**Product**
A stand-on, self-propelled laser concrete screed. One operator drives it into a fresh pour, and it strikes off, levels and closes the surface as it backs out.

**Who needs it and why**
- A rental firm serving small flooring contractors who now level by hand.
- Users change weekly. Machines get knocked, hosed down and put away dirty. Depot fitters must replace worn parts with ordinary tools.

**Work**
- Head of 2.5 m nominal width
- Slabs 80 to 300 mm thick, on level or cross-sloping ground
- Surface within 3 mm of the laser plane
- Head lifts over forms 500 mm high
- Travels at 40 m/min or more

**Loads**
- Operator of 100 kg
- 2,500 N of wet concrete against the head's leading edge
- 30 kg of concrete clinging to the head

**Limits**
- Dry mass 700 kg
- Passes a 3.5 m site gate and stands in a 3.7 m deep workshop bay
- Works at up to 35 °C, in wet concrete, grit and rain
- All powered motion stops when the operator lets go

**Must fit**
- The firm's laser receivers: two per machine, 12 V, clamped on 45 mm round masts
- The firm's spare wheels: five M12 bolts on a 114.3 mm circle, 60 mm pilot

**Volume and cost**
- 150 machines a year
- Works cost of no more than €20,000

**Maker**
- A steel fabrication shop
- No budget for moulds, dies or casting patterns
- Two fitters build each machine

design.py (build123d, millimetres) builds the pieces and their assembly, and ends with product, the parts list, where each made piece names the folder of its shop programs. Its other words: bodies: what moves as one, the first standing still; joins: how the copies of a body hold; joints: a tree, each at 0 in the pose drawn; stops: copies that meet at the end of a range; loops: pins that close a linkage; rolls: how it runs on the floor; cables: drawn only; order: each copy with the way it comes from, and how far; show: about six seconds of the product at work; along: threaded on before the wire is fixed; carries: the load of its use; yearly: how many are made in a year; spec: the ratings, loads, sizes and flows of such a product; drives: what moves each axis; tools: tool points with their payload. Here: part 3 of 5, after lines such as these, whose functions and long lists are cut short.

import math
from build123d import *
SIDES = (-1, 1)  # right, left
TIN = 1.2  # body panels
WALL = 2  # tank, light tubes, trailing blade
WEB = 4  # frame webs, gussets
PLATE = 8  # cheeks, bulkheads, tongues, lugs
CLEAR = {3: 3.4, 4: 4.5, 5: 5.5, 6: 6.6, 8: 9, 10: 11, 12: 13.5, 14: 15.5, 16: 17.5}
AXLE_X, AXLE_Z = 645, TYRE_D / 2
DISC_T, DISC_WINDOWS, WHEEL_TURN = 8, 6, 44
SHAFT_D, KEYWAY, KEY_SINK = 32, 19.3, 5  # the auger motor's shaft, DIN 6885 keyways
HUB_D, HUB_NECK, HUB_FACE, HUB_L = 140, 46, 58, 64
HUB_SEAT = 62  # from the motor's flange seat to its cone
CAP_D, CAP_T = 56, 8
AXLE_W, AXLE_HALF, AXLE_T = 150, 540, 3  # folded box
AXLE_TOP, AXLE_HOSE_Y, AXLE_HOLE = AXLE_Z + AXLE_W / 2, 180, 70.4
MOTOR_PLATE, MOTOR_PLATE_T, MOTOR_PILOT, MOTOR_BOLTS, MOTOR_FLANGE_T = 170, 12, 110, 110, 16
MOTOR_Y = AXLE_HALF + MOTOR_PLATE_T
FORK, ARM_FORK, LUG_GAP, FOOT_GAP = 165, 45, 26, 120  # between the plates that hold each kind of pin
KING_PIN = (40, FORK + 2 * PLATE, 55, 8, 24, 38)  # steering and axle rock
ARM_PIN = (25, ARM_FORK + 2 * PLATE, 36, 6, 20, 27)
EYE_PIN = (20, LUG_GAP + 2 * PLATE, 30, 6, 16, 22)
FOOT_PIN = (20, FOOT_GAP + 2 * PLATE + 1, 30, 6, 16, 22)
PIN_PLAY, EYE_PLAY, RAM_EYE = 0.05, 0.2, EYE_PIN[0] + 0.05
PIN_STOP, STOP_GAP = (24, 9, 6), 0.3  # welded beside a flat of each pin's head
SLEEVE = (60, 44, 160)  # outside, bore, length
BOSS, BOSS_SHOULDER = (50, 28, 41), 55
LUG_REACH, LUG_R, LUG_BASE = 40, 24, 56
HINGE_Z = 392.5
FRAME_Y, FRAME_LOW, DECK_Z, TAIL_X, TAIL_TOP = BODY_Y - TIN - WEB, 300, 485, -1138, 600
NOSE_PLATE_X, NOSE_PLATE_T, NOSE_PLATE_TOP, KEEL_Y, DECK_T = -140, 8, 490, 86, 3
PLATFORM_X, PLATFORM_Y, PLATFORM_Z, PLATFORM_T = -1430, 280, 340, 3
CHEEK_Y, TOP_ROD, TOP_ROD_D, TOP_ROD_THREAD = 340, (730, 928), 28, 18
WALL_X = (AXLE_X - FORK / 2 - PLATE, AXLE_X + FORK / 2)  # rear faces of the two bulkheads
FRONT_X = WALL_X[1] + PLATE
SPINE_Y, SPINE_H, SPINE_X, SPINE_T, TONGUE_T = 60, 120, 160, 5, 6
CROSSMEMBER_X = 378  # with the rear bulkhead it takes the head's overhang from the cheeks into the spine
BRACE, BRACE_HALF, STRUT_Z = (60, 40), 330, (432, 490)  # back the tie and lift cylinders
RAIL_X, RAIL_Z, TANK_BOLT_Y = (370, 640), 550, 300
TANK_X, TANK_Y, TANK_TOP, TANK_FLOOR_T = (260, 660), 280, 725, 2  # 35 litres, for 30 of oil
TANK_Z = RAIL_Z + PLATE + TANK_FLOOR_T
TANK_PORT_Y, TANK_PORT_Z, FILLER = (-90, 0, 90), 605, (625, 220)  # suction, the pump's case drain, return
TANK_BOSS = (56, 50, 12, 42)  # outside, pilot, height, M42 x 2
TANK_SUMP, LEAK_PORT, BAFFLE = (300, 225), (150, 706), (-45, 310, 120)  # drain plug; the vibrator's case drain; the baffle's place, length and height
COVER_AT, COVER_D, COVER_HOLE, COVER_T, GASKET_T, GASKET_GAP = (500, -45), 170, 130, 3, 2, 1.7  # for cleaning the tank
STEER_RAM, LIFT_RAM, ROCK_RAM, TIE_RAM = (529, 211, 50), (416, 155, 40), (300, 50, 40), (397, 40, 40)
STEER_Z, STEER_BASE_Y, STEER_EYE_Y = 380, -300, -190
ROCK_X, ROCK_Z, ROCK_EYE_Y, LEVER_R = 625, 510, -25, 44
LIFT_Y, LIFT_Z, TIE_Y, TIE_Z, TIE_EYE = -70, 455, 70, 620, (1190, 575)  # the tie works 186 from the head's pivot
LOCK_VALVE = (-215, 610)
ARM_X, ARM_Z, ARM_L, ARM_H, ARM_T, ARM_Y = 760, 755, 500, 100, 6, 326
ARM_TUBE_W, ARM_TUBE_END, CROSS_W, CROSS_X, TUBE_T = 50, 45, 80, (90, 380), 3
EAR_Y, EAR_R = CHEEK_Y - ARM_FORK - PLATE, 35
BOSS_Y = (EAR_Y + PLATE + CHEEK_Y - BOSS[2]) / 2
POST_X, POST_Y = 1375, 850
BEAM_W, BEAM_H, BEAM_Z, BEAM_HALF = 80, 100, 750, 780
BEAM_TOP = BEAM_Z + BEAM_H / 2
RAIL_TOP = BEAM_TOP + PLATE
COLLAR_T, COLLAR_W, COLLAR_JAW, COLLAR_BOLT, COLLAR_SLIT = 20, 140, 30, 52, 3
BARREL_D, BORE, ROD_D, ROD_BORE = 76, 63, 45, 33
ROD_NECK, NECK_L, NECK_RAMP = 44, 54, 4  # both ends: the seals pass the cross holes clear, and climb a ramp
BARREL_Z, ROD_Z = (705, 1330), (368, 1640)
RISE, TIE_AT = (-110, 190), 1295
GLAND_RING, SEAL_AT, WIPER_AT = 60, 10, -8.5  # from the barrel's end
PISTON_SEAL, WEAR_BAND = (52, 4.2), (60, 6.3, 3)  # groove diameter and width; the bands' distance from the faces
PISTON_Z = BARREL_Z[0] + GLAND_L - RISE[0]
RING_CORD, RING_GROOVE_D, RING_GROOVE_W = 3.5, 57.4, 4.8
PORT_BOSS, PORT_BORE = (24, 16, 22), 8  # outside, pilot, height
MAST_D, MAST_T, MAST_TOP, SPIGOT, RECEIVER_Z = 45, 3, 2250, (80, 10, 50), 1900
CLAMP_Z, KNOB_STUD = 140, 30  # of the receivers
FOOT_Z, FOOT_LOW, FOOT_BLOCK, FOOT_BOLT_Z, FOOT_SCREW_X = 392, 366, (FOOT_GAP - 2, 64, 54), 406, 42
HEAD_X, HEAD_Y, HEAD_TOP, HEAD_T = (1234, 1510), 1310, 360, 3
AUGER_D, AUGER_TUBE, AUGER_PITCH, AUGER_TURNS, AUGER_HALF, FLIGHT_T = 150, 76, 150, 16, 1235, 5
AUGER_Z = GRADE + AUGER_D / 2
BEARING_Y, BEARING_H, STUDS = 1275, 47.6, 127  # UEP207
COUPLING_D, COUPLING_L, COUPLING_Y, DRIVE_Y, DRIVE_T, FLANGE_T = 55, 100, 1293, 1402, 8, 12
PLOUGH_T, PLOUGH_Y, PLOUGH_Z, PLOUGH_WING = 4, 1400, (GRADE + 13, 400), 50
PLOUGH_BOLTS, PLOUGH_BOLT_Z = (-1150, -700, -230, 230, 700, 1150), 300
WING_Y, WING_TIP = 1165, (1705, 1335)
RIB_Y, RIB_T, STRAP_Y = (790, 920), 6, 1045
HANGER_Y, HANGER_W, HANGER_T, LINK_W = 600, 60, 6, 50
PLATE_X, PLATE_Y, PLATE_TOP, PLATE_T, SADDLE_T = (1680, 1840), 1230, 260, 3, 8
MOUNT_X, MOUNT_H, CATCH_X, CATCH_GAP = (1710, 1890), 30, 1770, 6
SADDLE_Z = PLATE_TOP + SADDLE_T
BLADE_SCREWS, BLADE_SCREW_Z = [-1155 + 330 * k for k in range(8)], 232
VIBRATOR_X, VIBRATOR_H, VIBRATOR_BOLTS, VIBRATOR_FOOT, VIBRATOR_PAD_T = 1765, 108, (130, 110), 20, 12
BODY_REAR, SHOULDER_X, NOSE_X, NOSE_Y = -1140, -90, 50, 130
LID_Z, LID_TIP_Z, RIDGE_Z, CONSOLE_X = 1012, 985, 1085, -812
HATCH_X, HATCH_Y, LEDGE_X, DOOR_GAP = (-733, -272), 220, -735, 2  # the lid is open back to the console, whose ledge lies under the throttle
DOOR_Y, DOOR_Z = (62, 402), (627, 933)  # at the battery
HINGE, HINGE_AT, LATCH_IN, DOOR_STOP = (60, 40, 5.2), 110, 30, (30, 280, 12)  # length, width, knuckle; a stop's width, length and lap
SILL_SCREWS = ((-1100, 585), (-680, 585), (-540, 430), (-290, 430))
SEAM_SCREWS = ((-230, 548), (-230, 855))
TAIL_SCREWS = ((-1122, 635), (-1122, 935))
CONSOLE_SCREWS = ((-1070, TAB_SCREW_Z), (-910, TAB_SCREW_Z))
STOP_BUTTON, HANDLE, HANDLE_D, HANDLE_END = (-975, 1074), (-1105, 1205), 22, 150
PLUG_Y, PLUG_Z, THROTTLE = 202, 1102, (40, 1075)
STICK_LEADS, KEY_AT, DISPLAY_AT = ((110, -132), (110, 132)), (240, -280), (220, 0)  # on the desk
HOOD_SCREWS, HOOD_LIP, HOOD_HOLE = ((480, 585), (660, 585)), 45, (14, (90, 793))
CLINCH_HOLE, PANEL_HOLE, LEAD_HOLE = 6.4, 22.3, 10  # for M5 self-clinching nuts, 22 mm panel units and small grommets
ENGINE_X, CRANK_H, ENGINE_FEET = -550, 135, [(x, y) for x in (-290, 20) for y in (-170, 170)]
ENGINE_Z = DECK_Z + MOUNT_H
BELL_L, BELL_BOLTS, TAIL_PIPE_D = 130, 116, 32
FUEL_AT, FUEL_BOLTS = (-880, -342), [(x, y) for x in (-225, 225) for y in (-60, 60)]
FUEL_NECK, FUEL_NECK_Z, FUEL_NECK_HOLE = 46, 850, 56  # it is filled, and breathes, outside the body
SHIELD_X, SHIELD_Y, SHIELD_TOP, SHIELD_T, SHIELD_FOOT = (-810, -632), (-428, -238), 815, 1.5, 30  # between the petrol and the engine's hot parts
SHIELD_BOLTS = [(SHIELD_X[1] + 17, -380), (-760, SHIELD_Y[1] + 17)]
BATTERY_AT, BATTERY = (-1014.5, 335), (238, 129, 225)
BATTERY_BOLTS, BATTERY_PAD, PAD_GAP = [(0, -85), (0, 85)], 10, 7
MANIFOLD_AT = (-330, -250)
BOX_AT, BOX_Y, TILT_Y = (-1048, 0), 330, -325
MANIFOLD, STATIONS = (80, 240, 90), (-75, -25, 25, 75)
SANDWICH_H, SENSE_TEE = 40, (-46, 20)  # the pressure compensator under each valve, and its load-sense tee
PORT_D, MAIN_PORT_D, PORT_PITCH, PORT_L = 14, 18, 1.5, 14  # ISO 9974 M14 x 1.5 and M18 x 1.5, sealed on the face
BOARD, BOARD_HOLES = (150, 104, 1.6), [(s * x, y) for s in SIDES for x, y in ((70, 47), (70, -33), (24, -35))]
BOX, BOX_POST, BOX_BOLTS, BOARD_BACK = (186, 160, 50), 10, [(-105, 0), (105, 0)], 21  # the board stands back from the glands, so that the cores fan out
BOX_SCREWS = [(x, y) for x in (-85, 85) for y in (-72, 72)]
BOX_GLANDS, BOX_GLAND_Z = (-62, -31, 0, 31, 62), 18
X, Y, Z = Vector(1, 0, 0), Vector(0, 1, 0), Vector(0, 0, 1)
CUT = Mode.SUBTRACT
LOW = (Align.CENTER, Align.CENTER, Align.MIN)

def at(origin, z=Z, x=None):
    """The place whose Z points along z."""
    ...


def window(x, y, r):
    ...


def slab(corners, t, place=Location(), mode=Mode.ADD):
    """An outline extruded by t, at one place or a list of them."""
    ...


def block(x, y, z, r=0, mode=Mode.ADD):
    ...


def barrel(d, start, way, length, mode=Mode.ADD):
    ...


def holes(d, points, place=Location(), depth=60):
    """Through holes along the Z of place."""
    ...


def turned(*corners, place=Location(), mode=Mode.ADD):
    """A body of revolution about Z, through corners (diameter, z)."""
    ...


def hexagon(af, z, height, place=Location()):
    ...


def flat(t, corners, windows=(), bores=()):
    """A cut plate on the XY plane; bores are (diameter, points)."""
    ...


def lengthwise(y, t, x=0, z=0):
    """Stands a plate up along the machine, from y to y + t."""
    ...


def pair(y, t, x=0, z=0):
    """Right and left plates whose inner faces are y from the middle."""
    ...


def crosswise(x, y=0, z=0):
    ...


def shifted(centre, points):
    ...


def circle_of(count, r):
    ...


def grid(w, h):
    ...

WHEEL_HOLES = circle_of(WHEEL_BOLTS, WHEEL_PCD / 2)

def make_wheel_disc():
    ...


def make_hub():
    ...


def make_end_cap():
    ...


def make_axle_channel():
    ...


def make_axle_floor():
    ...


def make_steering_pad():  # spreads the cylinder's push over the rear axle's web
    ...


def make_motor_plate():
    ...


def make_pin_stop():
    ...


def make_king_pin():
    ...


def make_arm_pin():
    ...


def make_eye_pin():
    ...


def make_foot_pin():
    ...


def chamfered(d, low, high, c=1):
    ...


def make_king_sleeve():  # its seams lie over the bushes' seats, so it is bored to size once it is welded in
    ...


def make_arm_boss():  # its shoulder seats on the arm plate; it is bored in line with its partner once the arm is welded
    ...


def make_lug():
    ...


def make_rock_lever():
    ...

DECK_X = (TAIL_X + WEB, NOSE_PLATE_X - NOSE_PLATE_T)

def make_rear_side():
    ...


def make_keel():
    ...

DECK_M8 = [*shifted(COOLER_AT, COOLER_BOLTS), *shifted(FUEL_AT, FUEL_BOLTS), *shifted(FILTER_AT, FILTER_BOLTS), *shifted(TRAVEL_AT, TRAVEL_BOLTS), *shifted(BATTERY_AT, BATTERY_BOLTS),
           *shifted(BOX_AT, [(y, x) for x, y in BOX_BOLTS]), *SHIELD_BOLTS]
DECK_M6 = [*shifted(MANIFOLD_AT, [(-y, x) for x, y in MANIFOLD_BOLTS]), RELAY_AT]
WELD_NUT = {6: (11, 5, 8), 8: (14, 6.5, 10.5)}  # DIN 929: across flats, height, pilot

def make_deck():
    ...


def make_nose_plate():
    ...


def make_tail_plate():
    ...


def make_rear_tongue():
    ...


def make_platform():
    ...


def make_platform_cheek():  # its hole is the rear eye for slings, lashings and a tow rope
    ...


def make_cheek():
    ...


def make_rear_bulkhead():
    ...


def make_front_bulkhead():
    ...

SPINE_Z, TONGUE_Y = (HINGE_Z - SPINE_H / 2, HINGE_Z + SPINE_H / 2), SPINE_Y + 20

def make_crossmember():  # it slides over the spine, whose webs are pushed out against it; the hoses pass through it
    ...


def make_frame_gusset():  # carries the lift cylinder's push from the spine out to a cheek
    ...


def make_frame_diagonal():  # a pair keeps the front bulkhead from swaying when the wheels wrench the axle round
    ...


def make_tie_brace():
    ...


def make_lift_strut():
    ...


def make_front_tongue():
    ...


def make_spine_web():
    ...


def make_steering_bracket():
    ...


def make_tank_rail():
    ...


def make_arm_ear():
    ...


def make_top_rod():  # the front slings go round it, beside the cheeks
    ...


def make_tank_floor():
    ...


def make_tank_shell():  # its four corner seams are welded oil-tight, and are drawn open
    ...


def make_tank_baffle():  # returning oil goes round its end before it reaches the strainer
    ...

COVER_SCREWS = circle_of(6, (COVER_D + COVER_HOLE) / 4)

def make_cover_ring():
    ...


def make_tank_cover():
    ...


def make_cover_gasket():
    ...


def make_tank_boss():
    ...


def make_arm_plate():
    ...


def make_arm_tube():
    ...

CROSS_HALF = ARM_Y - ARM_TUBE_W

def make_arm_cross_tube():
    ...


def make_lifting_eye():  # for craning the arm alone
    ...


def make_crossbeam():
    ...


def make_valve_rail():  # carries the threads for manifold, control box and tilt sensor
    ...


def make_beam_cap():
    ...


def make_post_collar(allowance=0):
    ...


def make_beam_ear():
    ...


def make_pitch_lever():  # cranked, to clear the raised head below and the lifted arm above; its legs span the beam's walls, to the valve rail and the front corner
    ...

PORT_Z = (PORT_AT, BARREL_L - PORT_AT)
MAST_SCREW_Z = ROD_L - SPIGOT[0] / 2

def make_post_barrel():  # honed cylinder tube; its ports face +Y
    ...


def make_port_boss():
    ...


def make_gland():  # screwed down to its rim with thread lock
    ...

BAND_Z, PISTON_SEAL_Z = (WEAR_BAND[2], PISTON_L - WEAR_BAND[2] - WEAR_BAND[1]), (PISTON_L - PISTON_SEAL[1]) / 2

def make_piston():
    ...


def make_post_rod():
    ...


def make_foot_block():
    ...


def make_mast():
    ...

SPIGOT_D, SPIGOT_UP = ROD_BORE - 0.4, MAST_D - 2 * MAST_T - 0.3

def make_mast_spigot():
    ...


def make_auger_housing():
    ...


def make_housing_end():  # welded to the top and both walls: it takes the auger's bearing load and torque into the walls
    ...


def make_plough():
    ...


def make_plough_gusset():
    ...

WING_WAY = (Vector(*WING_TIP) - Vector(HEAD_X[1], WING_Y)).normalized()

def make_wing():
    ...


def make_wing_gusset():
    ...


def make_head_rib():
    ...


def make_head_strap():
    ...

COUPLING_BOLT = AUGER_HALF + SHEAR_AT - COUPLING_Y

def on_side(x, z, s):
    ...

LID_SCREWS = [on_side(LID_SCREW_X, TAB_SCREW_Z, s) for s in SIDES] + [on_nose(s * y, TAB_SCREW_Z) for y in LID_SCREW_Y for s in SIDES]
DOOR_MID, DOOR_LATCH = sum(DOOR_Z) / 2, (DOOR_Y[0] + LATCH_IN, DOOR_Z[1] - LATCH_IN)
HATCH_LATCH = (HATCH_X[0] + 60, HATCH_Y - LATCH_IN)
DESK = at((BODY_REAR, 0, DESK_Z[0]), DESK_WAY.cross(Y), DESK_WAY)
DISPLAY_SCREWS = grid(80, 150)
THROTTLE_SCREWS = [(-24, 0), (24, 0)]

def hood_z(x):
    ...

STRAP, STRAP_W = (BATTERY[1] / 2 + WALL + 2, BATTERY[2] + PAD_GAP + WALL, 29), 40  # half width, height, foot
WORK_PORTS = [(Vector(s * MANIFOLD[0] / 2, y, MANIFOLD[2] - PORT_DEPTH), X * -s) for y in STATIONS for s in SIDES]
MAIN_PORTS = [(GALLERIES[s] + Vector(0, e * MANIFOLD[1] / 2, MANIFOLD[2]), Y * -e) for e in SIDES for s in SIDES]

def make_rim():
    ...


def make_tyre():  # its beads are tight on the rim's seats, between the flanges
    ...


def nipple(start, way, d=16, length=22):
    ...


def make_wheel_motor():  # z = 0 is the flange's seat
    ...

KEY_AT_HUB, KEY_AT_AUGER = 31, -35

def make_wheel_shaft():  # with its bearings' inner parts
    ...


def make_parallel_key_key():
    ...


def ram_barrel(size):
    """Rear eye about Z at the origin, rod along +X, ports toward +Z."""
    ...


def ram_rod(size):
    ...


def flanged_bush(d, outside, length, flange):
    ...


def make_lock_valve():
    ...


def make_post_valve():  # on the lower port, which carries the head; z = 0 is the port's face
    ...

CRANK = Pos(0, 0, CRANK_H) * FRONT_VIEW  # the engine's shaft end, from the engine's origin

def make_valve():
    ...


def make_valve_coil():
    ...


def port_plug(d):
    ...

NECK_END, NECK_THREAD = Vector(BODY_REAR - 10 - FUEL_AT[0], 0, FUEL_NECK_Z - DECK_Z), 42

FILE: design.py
def make_fuel_tank():
    with BuildPart() as tank:
        block((-240, 240), (-75, 75), (0, 8), 10)
        slab(window((-86, 86), (2, 305), 25), 416, crosswise(-208))  # 4 clear of the panel screws
        elbow = NECK_END + X * 80
        barrel(FUEL_NECK, elbow, X - Z, 120)
        add(Solid.make_sphere(FUEL_NECK / 2 + 1).moved(Pos(elbow)))
        barrel(FUEL_NECK, NECK_END, X, 80)
        barrel(NECK_THREAD, NECK_END, X, 50, CUT)
        block((-234, -207), (-12, 12), (12, 50), 3)  # the tap, behind a window of the tail plate
        block((-246, -233), (-4, 4), (38, 72))
        nipple((-222, 12, 28), Y, 8)
        slab(window((-84, 84), (8, 303), 23), 412, crosswise(-206), CUT)
        holes(CLEAR[8], FUEL_BOLTS, depth=9)
    return tank.part


def make_fuel_filler():  # screwed into the neck, and locked upright by its nut
    with BuildPart() as filler:
        turned((0, -14), (NECK_THREAD, -14), (NECK_THREAD, 0), (FUEL_NECK, 0), (FUEL_NECK, 68, 8), (0, 68))
        hexagon(50, 0, 8)
        turned((0, 0), (FUEL_NECK - 2, 0), (FUEL_NECK - 2, 45), (60, 45), (60, 65, 4), (0, 65), place=at((0, 0, 42), X))
    return filler.part


def make_battery():
    w, d, h = BATTERY
    with BuildPart() as battery:
        block((-w / 2, w / 2), (-d / 2, d / 2), (0, h), 5)
        for s in SIDES:
            barrel(17, (s * 90, -35, h), Z, 18)
    return battery.part


TANK_THREAD = [(TANK_BOSS[3], -14), (TANK_BOSS[3], 0)]


def tank_fitting(tail, *inside):
    """Screwed into an M42 x 2 boss; z = 0 is the boss's face."""
    with BuildPart() as fitting:
        turned(*inside, *TANK_THREAD, (tail, 0), (tail, 36), (0, 36))
        hexagon(50, 0, 10)
        holes(tail - 5, [(0, 0)], depth=38)
    return fitting.part


def make_strainer():
    return tank_fitting(36, (0, -200), (38, -200), (38, -14))


def make_return_fitting():
    return tank_fitting(18, (0, -14))


def make_filler_cap():
    top = hood_z(FILLER[0]) - TANK_TOP - TANK_BOSS[2]
    with BuildPart() as cap:
        turned((0, -14), TANK_THREAD[0], (TANK_BOSS[3], top + 8), (56, top + 8), (56, top + 22, 5), (0, top + 22))
        turned((TANK_BOSS[3] - 1, 0), (TANK_BOSS[3] + 5, 0), (TANK_BOSS[3] + 5, 4), (TANK_BOSS[3] - 1, 4))  # its seat
    return cap.part


BOARD_POSTS = shifted((0, BOARD_BACK), BOARD_HOLES)


def make_control_box():
    w, d, h = BOX
    with BuildPart() as box:
        block((-w / 2 - 24, w / 2 + 24), (-20, 20), (0, 8), 8)
        block((-w / 2, w / 2), (-d / 2, d / 2), (0, h), 8)
        hexagon(22, 0, 18, [at((x, -d / 2, BOX_GLAND_Z), -Y) for x in BOX_GLANDS])
        block((3 - w / 2, w / 2 - 3), (3 - d / 2, d / 2 - 3), (4, h), 5, CUT)
        turned((0, 4), (13, 4), (13, h), (4, h), (4, h - 12), (0, h - 12), place=[Pos(*p) for p in BOX_SCREWS])
        turned((3, 4), (7, 4), (7, BOX_POST), (3, BOX_POST), place=[Pos(*p) for p in BOARD_POSTS])
        holes(11, [(x, BOX_GLAND_Z) for x in BOX_GLANDS], lengthwise(-d / 2, 0), 20)
        holes(CLEAR[8], BOX_BOLTS, depth=9)
    return box.part


def make_box_lid():
    return flat(4, window((-BOX[0] / 2, BOX[0] / 2), (-BOX[1] / 2, BOX[1] / 2), 8), bores=[(CLEAR[4], BOX_SCREWS)])


def make_relay():  # in its socket; the origin is its screw
    with BuildPart() as relay:
        block((-10, 44), (-10, 10), (0, 4), 3)
        block((14, 46), (-16, 16), (0, 48), 3)
        holes(CLEAR[6], [(0, 0)])
    return relay.part


def grommet(hole, inside, t, lip=3):
    with BuildPart() as part:
        turned((inside, -lip, 1), (hole + 2.5 * lip, -lip), (hole + 2.5 * lip, 0), (hole, 0), (hole, t), (hole + 2 * lip, t), (hole + 0.5 * lip, t + lip), (inside, t + lip, 1))
    return part.part


LEAD_AT = -BARREL_D / 2 - 3  # a receiver's lead lies on the barrel's rear, under the tie's head
CABLE_TIE_BUNDLE = BARREL_D  # diameter of the bundle that it is drawn round
CABLE_TIE_W = 4.8  # strap width
CABLE_TIE_T = 1.3  # strap thickness
CABLE_TIE_HEAD_L = 8  # head length, along the strap
CABLE_TIE_HEAD_W = 7.9  # width over all, across the head or its screw eye
CABLE_TIE_HEAD_H = 5.6  # head height, outward from the bundle
CABLE_TIE_HOLE = 0  # screw hole in the eye, 0 without one
CABLE_TIE_EYE_T = 0  # thickness of the eye, 0 without one


def make_cable_tie_tie():
    r = CABLE_TIE_BUNDLE / 2
    with BuildPart() as tie:
        with Locations((-r - CABLE_TIE_T / 2, 0, -r - CABLE_TIE_HEAD_H / 2)):
            Box(CABLE_TIE_HEAD_L, CABLE_TIE_HEAD_W, CABLE_TIE_HEAD_H)
            fillet(tie.edges().filter_by(Axis.Z), CABLE_TIE_HEAD_L / 5)
            fillet(tie.faces().sort_by(Axis.Z)[0].edges(), CABLE_TIE_T / 3)
            Box(CABLE_TIE_T * 2, CABLE_TIE_W + 0.6, CABLE_TIE_HEAD_H, mode=Mode.SUBTRACT)  # the slot for the tail
            Box(CABLE_TIE_T, CABLE_TIE_W, CABLE_TIE_HEAD_H)  # the tail, cut flush
        with BuildSketch(Plane.XZ):  # the strap leaves the head sideways and comes back down into it
            Circle(r + CABLE_TIE_T)
            with Locations((-(r + CABLE_TIE_T) / 2, -(r + CABLE_TIE_T) / 2)):
                Rectangle(r + CABLE_TIE_T, r + CABLE_TIE_T)
            Circle(r, mode=Mode.SUBTRACT)
            with Locations((-r / 2, -r / 2)):
                Rectangle(r, r, mode=Mode.SUBTRACT)
        extrude(amount=CABLE_TIE_W / 2, both=True)
        if CABLE_TIE_HOLE:  # the screw eye below the head, its back flush with the head's side, so that the tail runs along the wall
            with BuildSketch(Plane((-r - CABLE_TIE_T / 2 - CABLE_TIE_HEAD_L / 2, 0, -r - CABLE_TIE_HEAD_H - CABLE_TIE_HOLE), (0, 1, 0), (1, 0, 0))):
                Circle(CABLE_TIE_HOLE)
                with Locations((0, CABLE_TIE_HOLE / 2 + 0.5)):
                    Rectangle(1.4 * CABLE_TIE_HOLE, CABLE_TIE_HOLE + 1)
                Circle(CABLE_TIE_HOLE / 2, mode=Mode.SUBTRACT)
            extrude(amount=CABLE_TIE_EYE_T)
    return tie.part


def make_tilt_sensor():
    with BuildPart() as sensor:
        block((-20, 20), (-37, 37), (0, 6), 6)
        block((-20, 20), (-19, 19), (6, 26), 4)
        barrel(12, (-20, 0, 16), -X, 14)
        holes(CLEAR[6], [(0, -28), (0, 28)])
    return sensor.part


def make_receiver():  # the mast stands on Z
    with BuildPart() as receiver:
        turned((0, 0), (86, 0, 8), (86, 45), (76, 50), (76, 235), (86, 240), (86, 280, 10), (0, 280), place=Pos(-85, 0, 0))
        block((-60, 42), (-32, 32), (CLAMP_Z - 50, CLAMP_Z + 50), 12)
        barrel(16, (-85, 0, 0), -Z, 18)
        holes(MAST_D + 0.1, [(0, 0)], depth=300)
        barrel(10, (0, 0, CLAMP_Z), X, 42, CUT)
    return receiver.part


def make_star_knob():  # its tip bears on the mast
    with BuildPart() as knob:
        turned((0, 0), (18, 0), (18, 17), (50, 17), (50, 30, 4), (0, 34))
        holes(15, circle_of(7, 28))
        shank(10, KNOB_STUD)
    return knob.part


def panel_unit(*head, depth=45):
    """Held in a 22.3 mm panel hole by a ring nut; z = 0 is the panel's face."""
    with BuildPart() as unit:
        turned((0, -depth), (21, -depth), (21, -13), (22, -13), (22, 0), *head)
    return unit.part


def make_stop_button():
    return panel_unit((29.5, 0), (29.5, 11), (18, 11), (18, 20), (40, 20), (40, 39, 9), (0, 39), depth=47)


def make_key_switch():
    return panel_unit((29.5, 0), (29.5, 12), (20, 14), (20, 22), (0, 22))


STICK_HEAD, STICK_CLAMP = 36, 22  # beyond the handle's end, and over it


def make_joystick():  # clamped on the handle's end: the thumb works its stick, and the fingers hold its enable lever to the grip
    with BuildPart() as stick:
        turned((0, -STICK_HEAD), (42, -STICK_HEAD, 8), (42, STICK_CLAMP), (HANDLE_D, STICK_CLAMP), (HANDLE_D, 0), (0, 0))
        turned((0, 0), (20, 0), (20, 23), (9, 28), (9, 33), (18, 35), (18, 40, 2), (0, 40), place=at((0, 0, -STICK_HEAD / 2), -X))
        slab([(16, 2), (28, 2, 4), (36, 120, 2), (31, 120, 2), (24, 20), (16, 20)], 14, lengthwise(-7, 14))
        barrel(10, (0, 0, -STICK_HEAD / 2), X, 28)
    return stick.part


def make_latch():  # a quarter turn with a coin
    with BuildPart() as latch:
        turned((10.1, -14), (21, -14), (22, -13), (22, 0), (28, 0), (26, 2.5), (10.1, 2.5))
    return latch.part


LATCH_L = 15


def make_latch_spindle():
    with BuildPart() as spindle:
        turned((5, -LATCH_L), (10, -LATCH_L), (10, 2.6), (14, 2.6), (14, 4), (0, 4), (0, 9 - LATCH_L), (5, 9 - LATCH_L))
        block((-7, 7), (-1, 1), (2, 4), mode=CUT)
    return spindle.part


def make_latch_cam():  # its tongue points along X, behind the door's stop
    root, top, tip = -LATCH_L, -2 * TIN, LATCH_IN + 2
    with BuildPart() as cam:
        slab([(-8, root - WALL), (19.5, root - WALL), (19.5, top - WALL), (tip, top - WALL), (tip, top), (17.5, top), (17.5, root), (-8, root)], 16, lengthwise(-8, 16))
        holes(CLEAR[5], [(0, 0)])
    return cam.part


def hinge_leaf(side, knuckles):
    """It lies on z = 0, with its pin along Y."""
    length, w, d = HINGE
    pitch = length / 5
    with BuildPart() as leaf:
        block(sorted((side * (d / 2 + 0.2), side * w / 2)), (-length / 2, length / 2), (0, TIN), 0.5)
        for k in knuckles:
            y = (pitch * k - length / 2 + 0.1, pitch * (k + 1) - length / 2 - 0.1)
            barrel(d, (0, y[0], d / 2), Y, y[1] - y[0])
            block(sorted((0, side * d)), y, (0, TIN))
        barrel(2.8 if side < 0 else 2.86, (0, 0.1 - length / 2, d / 2), Y, length - 0.2, Mode.ADD if side < 0 else CUT)
    return leaf.part


def make_blanking_plug():
    return panel_unit((32, 0), (32, 3), (26, 5), (0, 5), depth=14)


def make_ring_nut():
    with BuildPart() as nut:
        hexagon(27, 0, 6)
        holes(22, [(0, 0)])
    return nut.part


def make_display():
    with BuildPart() as display:
        block((-50, 50), (-85, 85), (0, 6), 8)
        block((-48, 48), (-66, 66), (6, 16), 6)
        block((-30, 38), (-56, 56), (15, 16), 2, CUT)
        barrel(20, (0, 0, 0), -Z, 20)
        holes(CLEAR[5], DISPLAY_SCREWS)
    return display.part


def make_throttle_lever():
    with BuildPart() as lever:
        block((-34, 34), (-20, 20), (0, 6), 6)
        slab([(-16, -20), (16, -20), (10, 62, 6), (-16, 70, 8)], 28, Pos(0, 0, 6))
        barrel(12, (5, 10, 24), (5, 3, 3), 70)
        add(Solid.make_sphere(13).moved(Pos(58, 42, 56)))
        holes(CLEAR[5], THROTTLE_SCREWS, depth=7)
    return lever.part


def make_grip():  # stretched 3 % over the tube
    with BuildPart() as grip:
        turned((HANDLE_D - 0.7, 0), (36, 0), (36, 8), (30, 12), (32, 60), (30, 115), (38, 118), (38, 122), (HANDLE_D - 0.7, 122))
    return grip.part


def make_rod_seal():  # its lips stand 12 % wider than the pocket
    with BuildPart() as seal:
        turned((45.4, 0), (54.6, 0), (55.7, 5.7), (53.8, 7), (52, 7), (50, 4), (48, 7), (46.2, 7), (44.3, 5.7))
    return seal.part


def make_mast_plug():  # ribbed
    with BuildPart() as plug:
        rib = MAST_D - 2 * MAST_T + 0.1
        turned((0, 0), (30, 0), (30, -16), (rib - 2, -16), (rib, -14), (rib, 0), (MAST_D, 0), (MAST_D, 5, 3), (0, 5))
    return plug.part


def make_battery_pad():  # squeezed 30 % under the strap
    with BuildPart() as pad:
        Box(STRAP_W, BATTERY[1] - 20, BATTERY_PAD, align=LOW)
    return pad.part


def make_wiper():
    with BuildPart() as wiper:
        turned((44.2, -3), (46, -3), (49, 0), (53.3, 0), (53.3, 4.8), (46, 4.8), (46, 0))
    return wiper.part


def make_piston_seal():  # a glide ring on its rubber energiser
    d, w = PISTON_SEAL
    with BuildPart() as seal:
        turned((d - 0.6, 0.3), *chamfered(BORE + 0.6, 0.3, w - 0.3, 0.6), (d - 0.6, w - 0.3))
    return seal.part


def make_wear_band():
    d, w, _ = WEAR_BAND
    with BuildPart() as band:
        turned((d, 0.1), (BORE - 0.06, 0.1), (BORE - 0.06, w - 0.1), (d, w - 0.1))
        block((0, BORE), (-1, 1), (0, w), mode=CUT)
    return band.part


def make_o_ring():
    with BuildPart() as ring:
        Torus((57 + RING_CORD) / 2, RING_CORD / 2)
    return ring.part


# ---------------------------------------------------------------- standard fasteners

HEX = {5: (8, 3.5, 4.7), 6: (10, 4, 5.2), 8: (13, 5.3, 6.8), 10: (16, 6.4, 8.4), 12: (18, 7.5, 10.8), 14: (21, 8.8, 12.8), 16: (24, 10, 14.8), 20: (30, 12.5, 18), 24: (36, 15, 21.5)}  # across flats, head, nut


def shank(d, length):
    turned((0, 0), (d, 0), (d, 0.6 - length), (d - 1.2, -length), (0, -length))


def hex_bolt(d, length):
    with BuildPart() as bolt:
        shank(d, length)
        hexagon(HEX[d][0], 0, HEX[d][1])
    return bolt.part


def cap_screw(d, length):
    with BuildPart() as screw:
        shank(d, length)
        Cylinder({3: 5.5, 4: 7, 5: 8.5, 6: 10, 10: 16}[d] / 2, d, align=LOW)
        with BuildSketch(Plane.XY.offset(d)):
            RegularPolygon(0.46 * d, 6)
        extrude(amount=-0.55 * d, mode=CUT)
    return screw.part


def button_screw(length):
    with BuildPart() as screw:
        shank(5, length)
        turned((0, 0), (9.5, 0), (9.5, 0.4), (8.2, 1.5), (4, 2.75), (0, 2.75))
        with BuildSketch(Plane.XY.offset(2.75)):
            RegularPolygon(1.73, 6)
        extrude(amount=-1.6, mode=CUT)
    return screw.part


def flange_bolt(length):  # M10, DIN 6921
    with BuildPart() as bolt:
        shank(10, length)
        turned((0, 0), (22.3, 0), (22.3, 1.5), (15, 3), (0, 3))
        hexagon(15, 0, 9.2)
    return bolt.part


def weld_nut(d):
    af, h, pilot = WELD_NUT[d]
    with BuildPart() as part:
        hexagon(af, -h, h)
        Cylinder(pilot / 2 - 0.05, 0.8, align=LOW)
        holes(d, [(0, 0)])
    return part.part


def set_screw(d, length):
    with BuildPart() as screw:
        shank(d, length)
        with BuildSketch():
            RegularPolygon(d / 4, 6, major_radius=False)
        extrude(amount=-d / 2, mode=CUT)
    return screw.part


def nut(d, nylon=False, flange=0):
    af, _, h = HEX[d]
    with BuildPart() as part:
        hexagon(af, 0, h)
        if nylon:
            turned((0, h), (0.94 * af, h), (0.8 * af, h + 0.3 * d), (0, h + 0.3 * d))
        if flange:
            turned((0, 0), (flange, 0), (flange, 0.14 * d), (af, 0.3 * d), (0, 0.3 * d))
        holes(d, [(0, 0)])
    return part.part


def clinch_nut():
    with BuildPart() as part:
        turned((5, -0.9), (CLINCH_HOLE, -0.9), (CLINCH_HOLE, 0), (8.7, 0), (8.7, 2), (5, 2))
    return part.part


def washer(bore_d, d, t):
    with BuildPart() as part:
        turned((bore_d, 0), (d, 0), (d, t), (bore_d, t))
    return part.part


# ---------------------------------------------------------------- places

def along(place, z):
    return place * Pos(0, 0, z)


def about(place, points, z=0):
    return [place * Pos(*p, z) for p in points]


def turned_over(place):
    return place * Rot(180, 0, 0)


WHEELS = [(x * AXLE_X, s) for x in SIDES for s in SIDES]  # rear right, rear left, front right, front left
MOTORS = [at((x, s * MOTOR_Y, AXLE_Z), Y * s) for x, s in WHEELS]
HUBS = [place * Rot(0, 0, -s * WHEEL_TURN) * Pos(0, 0, HUB_SEAT) for place, (_, s) in zip(MOTORS, WHEELS)]
WHEEL_MID = HUB_FACE - 2
AXLES = [Pos(x * AXLE_X, 0, AXLE_Z) for x in SIDES]
KINGS = [at((0, 0, HINGE_Z)), at((AXLE_X, 0, AXLE_Z), X)]  # steering, axle rock
TONGUE_Z = (SPINE_Z[0] - TONGUE_T, SPINE_Z[1])
ARM_PIVOTS = [at((ARM_X + x, s * (BOSS_Y + BOSS[2] / 2), ARM_Z), Y * s) for x in (0, ARM_L) for s in SIDES]

# Cylinders: size, rear eye, rod eye, the way that pins and ports point
STEER_BASE = (-AXLE_X + AXLE_W / 2 + PLATE + LUG_REACH, STEER_BASE_Y, STEER_Z)
RAMS = {"Steering": (STEER_RAM, Vector(STEER_BASE), Vector(SPINE_X - PLATE - LUG_REACH, STEER_EYE_Y, STEER_Z), Z),
        "Rock": (ROCK_RAM, Vector(ROCK_X, CHEEK_Y - LUG_REACH, ROCK_Z), Vector(ROCK_X, ROCK_EYE_Y, ROCK_Z), -X),
        "Lift": (LIFT_RAM, Vector(FRONT_X + LUG_REACH, LIFT_Y, LIFT_Z), Vector(ARM_X + CROSS_X[1], LIFT_Y, ARM_Z + ARM_H / 2 - CROSS_W - LUG_REACH), -Y),
        "Tie": (TIE_RAM, Vector(FRONT_X + LUG_REACH, TIE_Y, TIE_Z), Vector(TIE_EYE[0], TIE_Y, TIE_EYE[1]), Y)}


def ram_place(name):
    _, base, tip, up = RAMS[name]
    return at(base, up, tip - base)


def ram_out(name):
    size, base, tip, _ = RAMS[name]
    return (tip - base).length - size[0]


def lugs(name, end, way):
    """The two plates round a cylinder's eye; way points from their base to the pin."""
    return [along(at(RAMS[name][end], RAMS[name][3], way), z) for z in (-LUG_GAP / 2 - PLATE, LUG_GAP / 2)]


def pinned(centre, way, back):
    """A pin's place: Z runs from head to nut, and Y points to its stop."""
    return at(centre, way, back.normalized().cross(way))


EYES = [pinned(RAMS[name][end], RAMS[name][3] * way, back) for name, end, way, back in (
    ("Steering", 1, 1, -X), ("Steering", 2, -1, X), ("Rock", 1, 1, Y), ("Rock", 2, 1, -Z), ("Lift", 1, -1, -X), ("Lift", 2, -1, Z), ("Tie", 1, -1, -X), ("Tie", 2, -1, Z))]
EYE_HALF = LUG_GAP / 2 + PLATE
EYE_PINS = [along(place, -EYE_HALF) for place in EYES]
KING_PINS = [along(pinned(place.position, way, back), -KING_PIN[1] / 2) for place, way, back in zip(KINGS, (-Z, -X), (-X, Z))]
ARM_PINS = [pinned((ARM_X + x, s * (CHEEK_Y + PLATE), ARM_Z), Y * -s, back) for x, back in ((0, -Z), (ARM_L, X)) for s in SIDES]
PIN_STOPS = [place * Pos(0, size[2] / 2 + STOP_GAP, -PIN_STOP[2]) for size, places in ((EYE_PIN, EYE_PINS), (KING_PIN, KING_PINS), (ARM_PIN, ARM_PINS)) for place in places]

POSTS = [Pos(POST_X, s * POST_Y, 0) * Rot(0, 0, 90 + 90 * s) for s in SIDES]  # their Y points inboard
BARRELS = [along(post, BARREL_Z[0]) for post in POSTS]
GLANDS = [place for post in POSTS for place in (along(post, BARREL_Z[0]), turned_over(along(post, BARREL_Z[1])))]
POST_PORTS = [place * at((0, BARREL_D / 2, z), Y, -X) for place in BARRELS for z in PORT_Z]  # lower, upper; their Y points up
TANK_PORTS = [at((*TANK_SUMP, RAIL_Z + PLATE), -Z), crosswise(TANK_X[1], *LEAK_PORT)]
POST_FACES, TANK_FACES = ([along(place, PORT_BOSS[2]) for place in ports] for ports in (POST_PORTS, TANK_PORTS))
COVER = Pos(*COVER_AT, TANK_TOP)
COLLARS = [Pos(POST_X, s * POST_Y, z) * Rot(0, 0, 90 - 90 * s) for s in SIDES for z in (BEAM_TOP - BEAM_H, BEAM_TOP - COLLAR_T)]
FEET = [at((POST_X, s * POST_Y, FOOT_Z), -X) for s in SIDES]
AUGER = at((POST_X, 0, AUGER_Z), Y)
STUBS = [at((POST_X, s * AUGER_HALF, AUGER_Z), Y * s) for s in SIDES]
BEARING_Z = AUGER_Z + BEARING_H

DRIVE = at((POST_X, DRIVE_Y, AUGER_Z), Y, X) * Rot(0, 0, 180)
COUPLING = at((POST_X, COUPLING_Y, AUGER_Z), Y, X) * Rot(0, 0, 180)
KEYS = [place * at((SHAFT_D / 2 - KEY_SINK, 0, z), X, Z) for place, z in [(hub, KEY_AT_HUB) for hub in HUBS] + [(DRIVE, KEY_AT_AUGER)]]
SHEAR = COUPLING * at((0, 0, COUPLING_BOLT), Y)
VIBRATOR = Pos(VIBRATOR_X, 0, PLATE_TOP + VIBRATOR_PAD_T)
ENGINE = Pos(ENGINE_X, 0, ENGINE_Z)
BELL = ENGINE * CRANK
PUMP = along(BELL, BELL_L)
MOUNTS, BUFFERS = about(Pos(ENGINE_X, 0, DECK_Z), ENGINE_FEET), [Pos(x, s * HANGER_Y, SADDLE_Z) for s in SIDES for x in MOUNT_X]
CATCHES = [Pos(CATCH_X, s * HANGER_Y, SADDLE_Z) for s in SIDES]  # they catch the plate if a buffer's bond tears
MANIFOLDS = [Pos(*MANIFOLD_AT, DECK_Z) * Rot(0, 0, 90), Pos(POST_X, 0, RAIL_TOP)]
SANDWICHES = [place * Pos(0, y, MANIFOLD[2]) for place in MANIFOLDS for y in STATIONS]
VALVES = [along(place, SANDWICH_H) for place in SANDWICHES]
# Each kind of valve: its stations (lift, tie, rock, steering; right post, vibrator, auger, left post), its flow in l/min, and its spool's centre
OPEN_CENTRE = "A and B open to tank"
SPOOLS = {"Valve": ((0, 4, 7), 6, OPEN_CENTRE), "Trim valve": ((1, 2), 1.5, "A and B throttled to tank"), "Steering valve": ((3,), 6, "all ports shut"),
          "Vibrator valve": ((5,), 12, OPEN_CENTRE), "Auger valve": ((6,), 25, OPEN_CENTRE)}


def stations(name, turns=(0,)):
    return [VALVES[k] * Rot(0, 0, turn) for k in SPOOLS[name][0] for turn in turns]


OUTLETS, MAINS = ([place * at(start, -way) for place in MANIFOLDS for start, way in ports] for ports in (WORK_PORTS, MAIN_PORTS))
BOXES = [Pos(*BOX_AT, DECK_Z) * Rot(0, 0, 90), Pos(POST_X, BOX_Y, RAIL_TOP) * Rot(0, 0, -90)]
LOCK = crosswise(FRONT_X, *LOCK_VALVE)
TANK_BOSSES = [at((TANK_X[0], y, TANK_PORT_Z), -X) for y in TANK_PORT_Y] + [Pos(*FILLER, TANK_TOP)]
GROMMETS = [at((x * (AXLE_X - AXLE_W / 2), s * AXLE_HOSE_Y, AXLE_Z), X * x) for x, s in grid(2, 2)]
CONSOLE_TABS = [on_side(*p, s) for s in SIDES for p in CONSOLE_SCREWS]
PANEL_SCREWS = [on_side(*p, s) for s in SIDES for p in SILL_SCREWS + SEAM_SCREWS + TAIL_SCREWS]
DESK_SCREWS = about(DESK, shifted(DISPLAY_AT, DISPLAY_SCREWS)) + about(crosswise(CONSOLE_X), shifted(THROTTLE, THROTTLE_SCREWS))
HOOD_FIXINGS = [at((x, s * CHEEK_Y, z), Y * s) for s in SIDES for x, z in HOOD_SCREWS]
CLINCH_NUTS = [turned_over(along(place, -TIN)) for place in DESK_SCREWS + HOOD_FIXINGS] + [
    turned_over(along(place, -2 * TIN)) for place in [on_side(*p, s) for screws in (SEAM_SCREWS, TAIL_SCREWS) for s in SIDES for p in screws] + LID_SCREWS + CONSOLE_TABS]
STOP_BUTTONS = [on_side(*STOP_BUTTON, -1)]
PLUGS = [crosswise(CONSOLE_X, s * PLUG_Y, PLUG_Z) for s in SIDES] + [on_side(*STOP_BUTTON, 1)]
PANEL_UNITS = STOP_BUTTONS + about(DESK, [KEY_AT]) + PLUGS
STICKS = [at((HANDLE[0], s * HANDLE_END, HANDLE[1]), Y * s, X - Z) for s in SIDES]
# Hatch, then battery door: Z points out; a hinge's X points to its door, and a latch's and a stop's X away from it
HINGES = [at((HATCH_X[1] + DOOR_GAP / 2, s * HINGE_AT, LID_Z), Z, -X) for s in SIDES] + [at((BODY_REAR, DOOR_Y[1] + DOOR_GAP / 2, DOOR_MID + s * HINGE_AT), -X, -Y) for s in SIDES]
LATCHES = [at((*HATCH_LATCH, LID_Z), Z, Y), at((BODY_REAR, *DOOR_LATCH), -X, Z)]
DOOR_STOPS = [along(place, -2 * TIN) for place in [at((HATCH_X[0] + DOOR_STOP[1] / 2, s * HATCH_Y, LID_Z), Z, Y * s) for s in SIDES]
              + [at((BODY_REAR, DOOR_Y[0] + DOOR_STOP[1] / 2, z), -X, Z * s) for s, z in zip(SIDES, DOOR_Z)]]
FUEL_FILLER = at(Vector(*FUEL_AT, DECK_Z) + NECK_END, -X, Z)
BLADE_FIXINGS = [crosswise(PLATE_X[1], y, BLADE_SCREW_Z) for y in BLADE_SCREWS]
UNDER_DECK_BOLT = {**{p: WALL for p in shifted(BATTERY_AT, BATTERY_BOLTS)}, **{p: SHIELD_T for p in SHIELD_BOLTS}}  # the bought units' feet are 8 thick


def upright(place):
    """Turns a place on a panel so that its Y points up."""
    plane = Plane(place)
    return at(plane.origin, plane.z_dir, Z.cross(plane.z_dir))


if __name__ == "__main__":
    side, keel, tongue, rear_tongue, lug, cheek = make_rear_side(), make_keel(), make_front_tongue(), make_rear_tongue(), make_lug(), make_cheek()
    m5, m8, m10, m12, m14_nut = button_screw(8), hex_bolt(8, 12), hex_bolt(10, 30), hex_bolt(12, 30), nut(14)
    m10_nut, m16_nut, key, manifold_screw = nut(10, True, 21.8), nut(16, True, 34.5), make_parallel_key_key(), cap_screw(6, 100)
    valve, coil, both_ends = make_valve(), make_valve_coil(), (0, 180)

    def many(part, places):
        return [place * part for place in places]

    assembly = Compound(children=[
        Pos(0, 0, DECK_Z - DECK_T) * make_deck(),  # Deck-1
        *many(weld_nut(8), about(Pos(), DECK_M8, DECK_Z - DECK_T)),  # Weld nut M8
        *many(weld_nut(6), about(Pos(), DECK_M6, DECK_Z - DECK_T)),  # Weld nut M6
        *many(side, pair(FRAME_Y, WEB)),  # Rear side
        *many(keel, pair(KEEL_Y, WEB)),  # Keel
        crosswise(DECK_X[1]) * make_nose_plate(),  # Nose plate-1
        crosswise(TAIL_X) * make_tail_plate(),  # Tail plate-1
        *many(rear_tongue, about(KINGS[0], [(0, 0)], -FORK / 2 - PLATE) + [along(KINGS[0], FORK / 2)]),  # Rear tongue
        Pos(PLATFORM_X, 0, PLATFORM_Z) * make_platform(),  # Platform-1
        *many(make_platform_cheek(), pair(PLATFORM_Y, WEB)),  # Platform cheek
        *many(make_axle_channel(), AXLES),  # Axle channel
        *many(make_axle_floor(), [along(axle, -AXLE_W / 2) for axle in AXLES]),  # Axle floor
        crosswise(AXLE_W / 2 - AXLE_X, STEER_BASE_Y, AXLE_Z) * make_steering_pad(),  # Steering pad-1
        *many(grommet(AXLE_HOLE, 60, AXLE_T), GROMMETS),  # Grommet
        *many(make_motor_plate(), [along(place, -MOTOR_PLATE_T) for place in MOTORS]),  # Motor plate
        *many(make_wheel_motor(), MOTORS),  # Wheel motor
        *many(make_wheel_shaft(), [along(place, -HUB_SEAT) for place in HUBS]),  # Wheel motor shaft
        *many(m12, [p for place in MOTORS for p in about(place, grid(MOTOR_BOLTS, MOTOR_BOLTS), MOTOR_FLANGE_T)]),  # Motor bolt
        *many(key, KEYS),  # Key
        *many(make_hub(), HUBS),  # Hub
        *many(nut(20, True, 42.8), [along(place, HUB_L) for place in HUBS]),  # Hub nut
        *many(make_end_cap(), [at((TOP_ROD[0], s * (CHEEK_Y + PLATE), TOP_ROD[1]), Y * s) for s in SIDES]),  # End cap
        *many(m10, [at((TOP_ROD[0], s * (CHEEK_Y + PLATE + CAP_T), TOP_ROD[1]), Y * s) for s in SIDES]),  # End bolt, thread lock
        *many(make_wheel_disc(), [along(place, HUB_FACE) for place in HUBS]),  # Wheel disc
        *many(make_rim(), [along(place, WHEEL_MID) for place in HUBS]),  # Rim
        *many(make_tyre(), [along(place, HUB_SEAT + WHEEL_MID) for place in MOTORS]),  # Tyre
        *many(hex_bolt(12, 20), [p for place in HUBS for p in about(place, WHEEL_HOLES, HUB_FACE + DISC_T)]),  # Wheel bolt, thread lock
        *many(cheek, pair(CHEEK_Y, PLATE)),  # Cheek
        crosswise(WALL_X[0]) * make_rear_bulkhead(),  # Rear bulkhead-1
        crosswise(WALL_X[1]) * make_front_bulkhead(),  # Front bulkhead-1
        at((WALL_X[1] - BRACE[0] / 2, -BRACE_HALF, TIE_Z), Y) * make_tie_brace(),  # Tie brace-1
        lengthwise(LIFT_Y - EYE_HALF, PLATE) * make_lift_strut(),  # Lift strut-1
        *many(tongue, [Pos(0, 0, z) for z in TONGUE_Z]),  # Front tongue
        *many(make_spine_web(), pair(SPINE_Y, SPINE_T, z=SPINE_Z[0])),  # Spine web
        crosswise(CROSSMEMBER_X) * make_crossmember(),  # Crossmember-1
        *many(make_frame_gusset(), [at((0, 0, SPINE_Z[1] + WEB * (s < 0)), Z * s, X) for s in SIDES]),  # Frame gusset
        *many(make_frame_diagonal(), [at((0, 0, RAIL_Z - WEB * (s > 0)), Z * s, X) for s in SIDES]),  # Frame diagonal
        crosswise(SPINE_X - PLATE, 0, SPINE_Z[0]) * make_steering_bracket(),  # Steering bracket-1
        *many(make_tank_rail(), [Pos(x, 0, RAIL_Z) for x in RAIL_X]),  # Tank rail
        *many(make_arm_ear(), pair(EAR_Y, PLATE, ARM_X, ARM_Z)),  # Arm ear
        at((TOP_ROD[0], 0, TOP_ROD[1]), Y) * make_top_rod(),  # Top rod-1
        *many(make_king_sleeve(), [along(place, -SLEEVE[2] / 2) for place in KINGS]),  # King sleeve
        *many(flanged_bush(KING_PIN[0], SLEEVE[1], 26, 53), [along(p, SLEEVE[2] / 2) for place in KINGS for p in (place, turned_over(place))]),  # King bush
        *many(make_king_pin(), KING_PINS),  # King pin
        *many(washer(26, 72, 5), [along(place, KING_PIN[1]) for place in KING_PINS]),  # King washer
        *many(nut(24, True), [along(place, KING_PIN[1] + 5) for place in KING_PINS]),  # King nut
        *many(lug, lugs("Steering", 1, X) + lugs("Steering", 2, -X) + lugs("Rock", 1, -Y) + lugs("Lift", 1, X) + lugs("Lift", 2, -Z) + lugs("Tie", 1, X)),  # Lug
        *many(make_rock_lever(), lugs("Rock", 2, Z)),  # Rock lever
        *many(make_eye_pin(), EYE_PINS),  # Eye pin
        *many(make_pin_stop(), PIN_STOPS),  # Pin stop
        *many(m16_nut, [along(place, EYE_PIN[1]) for place in EYE_PINS]),  # Eye nut
        ram_place("Steering") * ram_barrel(STEER_RAM),  # Steering cylinder-1
        ram_place("Steering") * Pos(ram_out("Steering"), 0, 0) * ram_rod(STEER_RAM),  # Steering rod-1
        ram_place("Rock") * ram_barrel(ROCK_RAM),  # Rock cylinder-1
        ram_place("Rock") * Pos(ram_out("Rock"), 0, 0) * ram_rod(ROCK_RAM),  # Rock rod-1
        ram_place("Lift") * ram_barrel(LIFT_RAM),  # Lift cylinder-1
        ram_place("Lift") * Pos(ram_out("Lift"), 0, 0) * ram_rod(LIFT_RAM),  # Lift rod-1
        ram_place("Tie") * ram_barrel(TIE_RAM),  # Tie cylinder-1
        ram_place("Tie") * Pos(ram_out("Tie"), 0, 0) * ram_rod(TIE_RAM),  # Tie rod-1
        LOCK * make_lock_valve(),  # Lock valve-1
        *many(cap_screw(6, 50), about(LOCK, [(-22, 0), (22, 0)], 44)),  # Lock valve screw
        Pos(0, 0, RAIL_Z + PLATE) * make_tank_floor(),  # Tank floor-1
        Pos() * make_tank_shell(),  # Tank shell-1
        *many(make_tank_boss(), TANK_BOSSES),  # Tank boss
        lengthwise(BAFFLE[0], WALL, TANK_X[0] + WALL, TANK_Z) * make_tank_baffle(),  # Tank baffle-1
        COVER * make_cover_ring(),  # Cover ring-1
        along(COVER, PLATE) * make_cover_gasket(),  # Cover gasket-1
        along(COVER, PLATE + GASKET_GAP) * make_tank_cover(),  # Tank cover-1
        *many(hex_bolt(6, 12), about(COVER, COVER_SCREWS, PLATE + GASKET_GAP + COVER_T)),  # Cover bolt, thread lock
        TANK_FACES[0] * port_plug(PORT_D),  # Drain plug-1
        along(TANK_BOSSES[0], TANK_BOSS[2]) * make_strainer(),  # Suction strainer-1
        *many(make_return_fitting(), [along(place, TANK_BOSS[2]) for place in TANK_BOSSES[1:3]]),  # Return fitting
        along(TANK_BOSSES[3], TANK_BOSS[2]) * make_filler_cap(),  # Filler cap-1
        *many(m8, [Pos(x, s * TANK_BOLT_Y, TANK_Z) for x in RAIL_X for s in SIDES]),  # Tank bolt, thread lock
        *many(make_arm_plate(), pair(ARM_Y, ARM_T, ARM_X, ARM_Z)),  # Arm plate
        *many(make_arm_tube(), [crosswise(ARM_X + ARM_TUBE_END, s * (ARM_Y - ARM_TUBE_W / 2), ARM_Z) for s in SIDES]),  # Arm tube
        *many(make_arm_cross_tube(), [at((ARM_X + x, -CROSS_HALF, ARM_Z + (ARM_H - CROSS_W) / 2), Y) for x in CROSS_X]),  # Arm cross tube
        lengthwise(-PLATE / 2, PLATE, ARM_X + CROSS_X[1], ARM_Z + ARM_H / 2) * make_lifting_eye(),  # Lifting eye-1
        *many(make_arm_boss(), [along(place, -BOSS[2] / 2) for place in ARM_PIVOTS]),  # Arm boss
        *many(flanged_bush(ARM_PIN[0], BOSS[1], 16.5, 35), [along(p, BOSS[2] / 2) for place in ARM_PIVOTS for p in (place, turned_over(place))]),  # Arm bush
        *many(make_arm_pin(), ARM_PINS),  # Arm pin
        *many(nut(20, True, 42.8), [along(place, ARM_PIN[1]) for place in ARM_PINS]),  # Arm nut
        Pos(POST_X, 0, BEAM_Z) * make_crossbeam(),  # Crossbeam-1
        Pos(POST_X, 0, BEAM_TOP) * make_valve_rail(),  # Valve rail-1
        *many(make_beam_cap(), pair(BEAM_HALF, PLATE, POST_X, BEAM_Z)),  # Beam cap
        *many(make_beam_ear(), pair(EAR_Y, PLATE, ARM_X + ARM_L, ARM_Z) + pair(CHEEK_Y, PLATE, ARM_X + ARM_L, ARM_Z)),  # Beam ear
        *many(make_pitch_lever(), [lengthwise(TIE_Y + y, PLATE, *TIE_EYE) for y in (-EYE_HALF, LUG_GAP / 2)]),  # Pitch lever
        *many(make_post_collar(), COLLARS),  # Post collar
        *many(cap_screw(10, 60), [place * at((COLLAR_JAW, COLLAR_BOLT, COLLAR_T / 2), X) for place in COLLARS]),  # Collar screw
        *many(make_post_barrel(), BARRELS),  # Post barrel
        *many(make_port_boss(), POST_PORTS + TANK_PORTS),  # Port boss
        *many(make_post_valve(), POST_FACES[::2]),  # Post valve
        *many(make_gland(), GLANDS),  # Gland
        *many(make_rod_seal(), [along(place, SEAL_AT) for place in GLANDS]),  # Rod seal
        *many(make_wiper(), [along(place, WIPER_AT + 0.1) for place in GLANDS]),  # Wiper
        *many(make_o_ring(), [along(place, GLAND_RING + RING_GROOVE_W / 2) for place in GLANDS]),  # O-ring
        *many(make_piston_seal(), [along(post, PISTON_Z + PISTON_SEAL_Z) for post in POSTS]),  # Piston seal
        *many(make_wear_band(), [along(post, PISTON_Z + z) for post in POSTS for z in BAND_Z]),  # Wear band
        *many(make_cable_tie_tie(), [at((POST_X, s * POST_Y, TIE_AT), X - Y, X + Y) for s in SIDES]),  # Cable tie
        *many(make_post_rod(), [Pos(POST_X, s * POST_Y, ROD_Z[0]) for s in SIDES]),  # Post rod
        *many(make_piston(), [along(post, PISTON_Z) for post in POSTS]),  # Piston
        *many(make_foot_block(), [along(post, FOOT_LOW) for post in POSTS]),  # Foot block
        *many(hex_bolt(10, 12), [post * at((0, -ROD_NECK / 2 - 12, FOOT_BOLT_Z), -Y) for post in POSTS]),  # Foot bolt, thread lock
        *many(make_foot_pin(), [along(place, -FOOT_PIN[1] / 2) for place in FEET]),  # Foot pin
        *many(m16_nut, [along(place, FOOT_PIN[1] / 2) for place in FEET]),  # Foot nut
        *many(set_screw(8, 16), [post * Pos(FOOT_SCREW_X, 0, FOOT_Z + (FOOT_PIN[0] - PIN_PLAY) / 2 + 16) for post in POSTS]),  # Foot pin screw, thread lock
        *many(make_mast_spigot(), [along(post, ROD_Z[1]) for post in POSTS]),  # Mast spigot
        *many(make_mast(), [along(post, ROD_Z[1] + SPIGOT[1]) for post in POSTS]),  # Mast
        *many(set_screw(6, 8), [at((POST_X + SPIGOT_D / 2 + 8, s * POST_Y, ROD_Z[0] + MAST_SCREW_Z), X) for s in SIDES]),  # Mast screw, thread lock
        *many(make_receiver(), [Pos(POST_X, s * POST_Y, RECEIVER_Z) for s in SIDES]),  # Laser receiver
        *many(make_star_knob(), [crosswise(POST_X + MAST_D / 2 + KNOB_STUD, s * POST_Y, RECEIVER_Z + CLAMP_Z) for s in SIDES]),  # Star knob
        *many(make_mast_plug(), [along(post, MAST_TOP) for post in POSTS]),  # Mast plug
        Pos() * make_auger_housing(),  # Auger housing-1
        *many(make_housing_end(), pair(HEAD_Y - HEAD_T, HEAD_T)),  # Housing end
        Pos(HEAD_X[0], 0, 0) * make_plough(),  # Plough-1
        *many(make_plough_gusset(), [at((HEAD_X[0], s * HEAD_Y, HEAD_TOP - 2 * WEB + WEB * (s < 0)), Z * s, X) for s in SIDES]),  # Plough gusset
        *many(flange_bolt(25), [at((HEAD_X[0] - PLOUGH_T, y, PLOUGH_BOLT_Z), -X) for y in PLOUGH_BOLTS]),  # Plough bolt
        *many(m10_nut, [at((HEAD_X[0] + HEAD_T, y, PLOUGH_BOLT_Z), X) for y in PLOUGH_BOLTS]),  # Plough nut
        *many(make_wing(), [at((HEAD_X[1], s * WING_Y, 0), way.cross(Z), way) * Pos(0, 0, -WEB * (s < 0)) for s in SIDES for way in [Vector(WING_WAY.X, s * WING_WAY.Y)]]),  # Wing
        *many(make_wing_gusset(), [at((HEAD_X[1], s * WING_Y, HEAD_TOP - 2 * WEB + WEB * (s < 0)), Z * s, X) for s in SIDES]),  # Wing gusset
        *many(make_head_rib(), [place for y in RIB_Y for place in pair(y, RIB_T, z=HEAD_TOP)]),  # Head rib
        *many(make_head_strap(), [Pos(0, s * STRAP_Y, HEAD_TOP) for s in SIDES]),  # Head strap
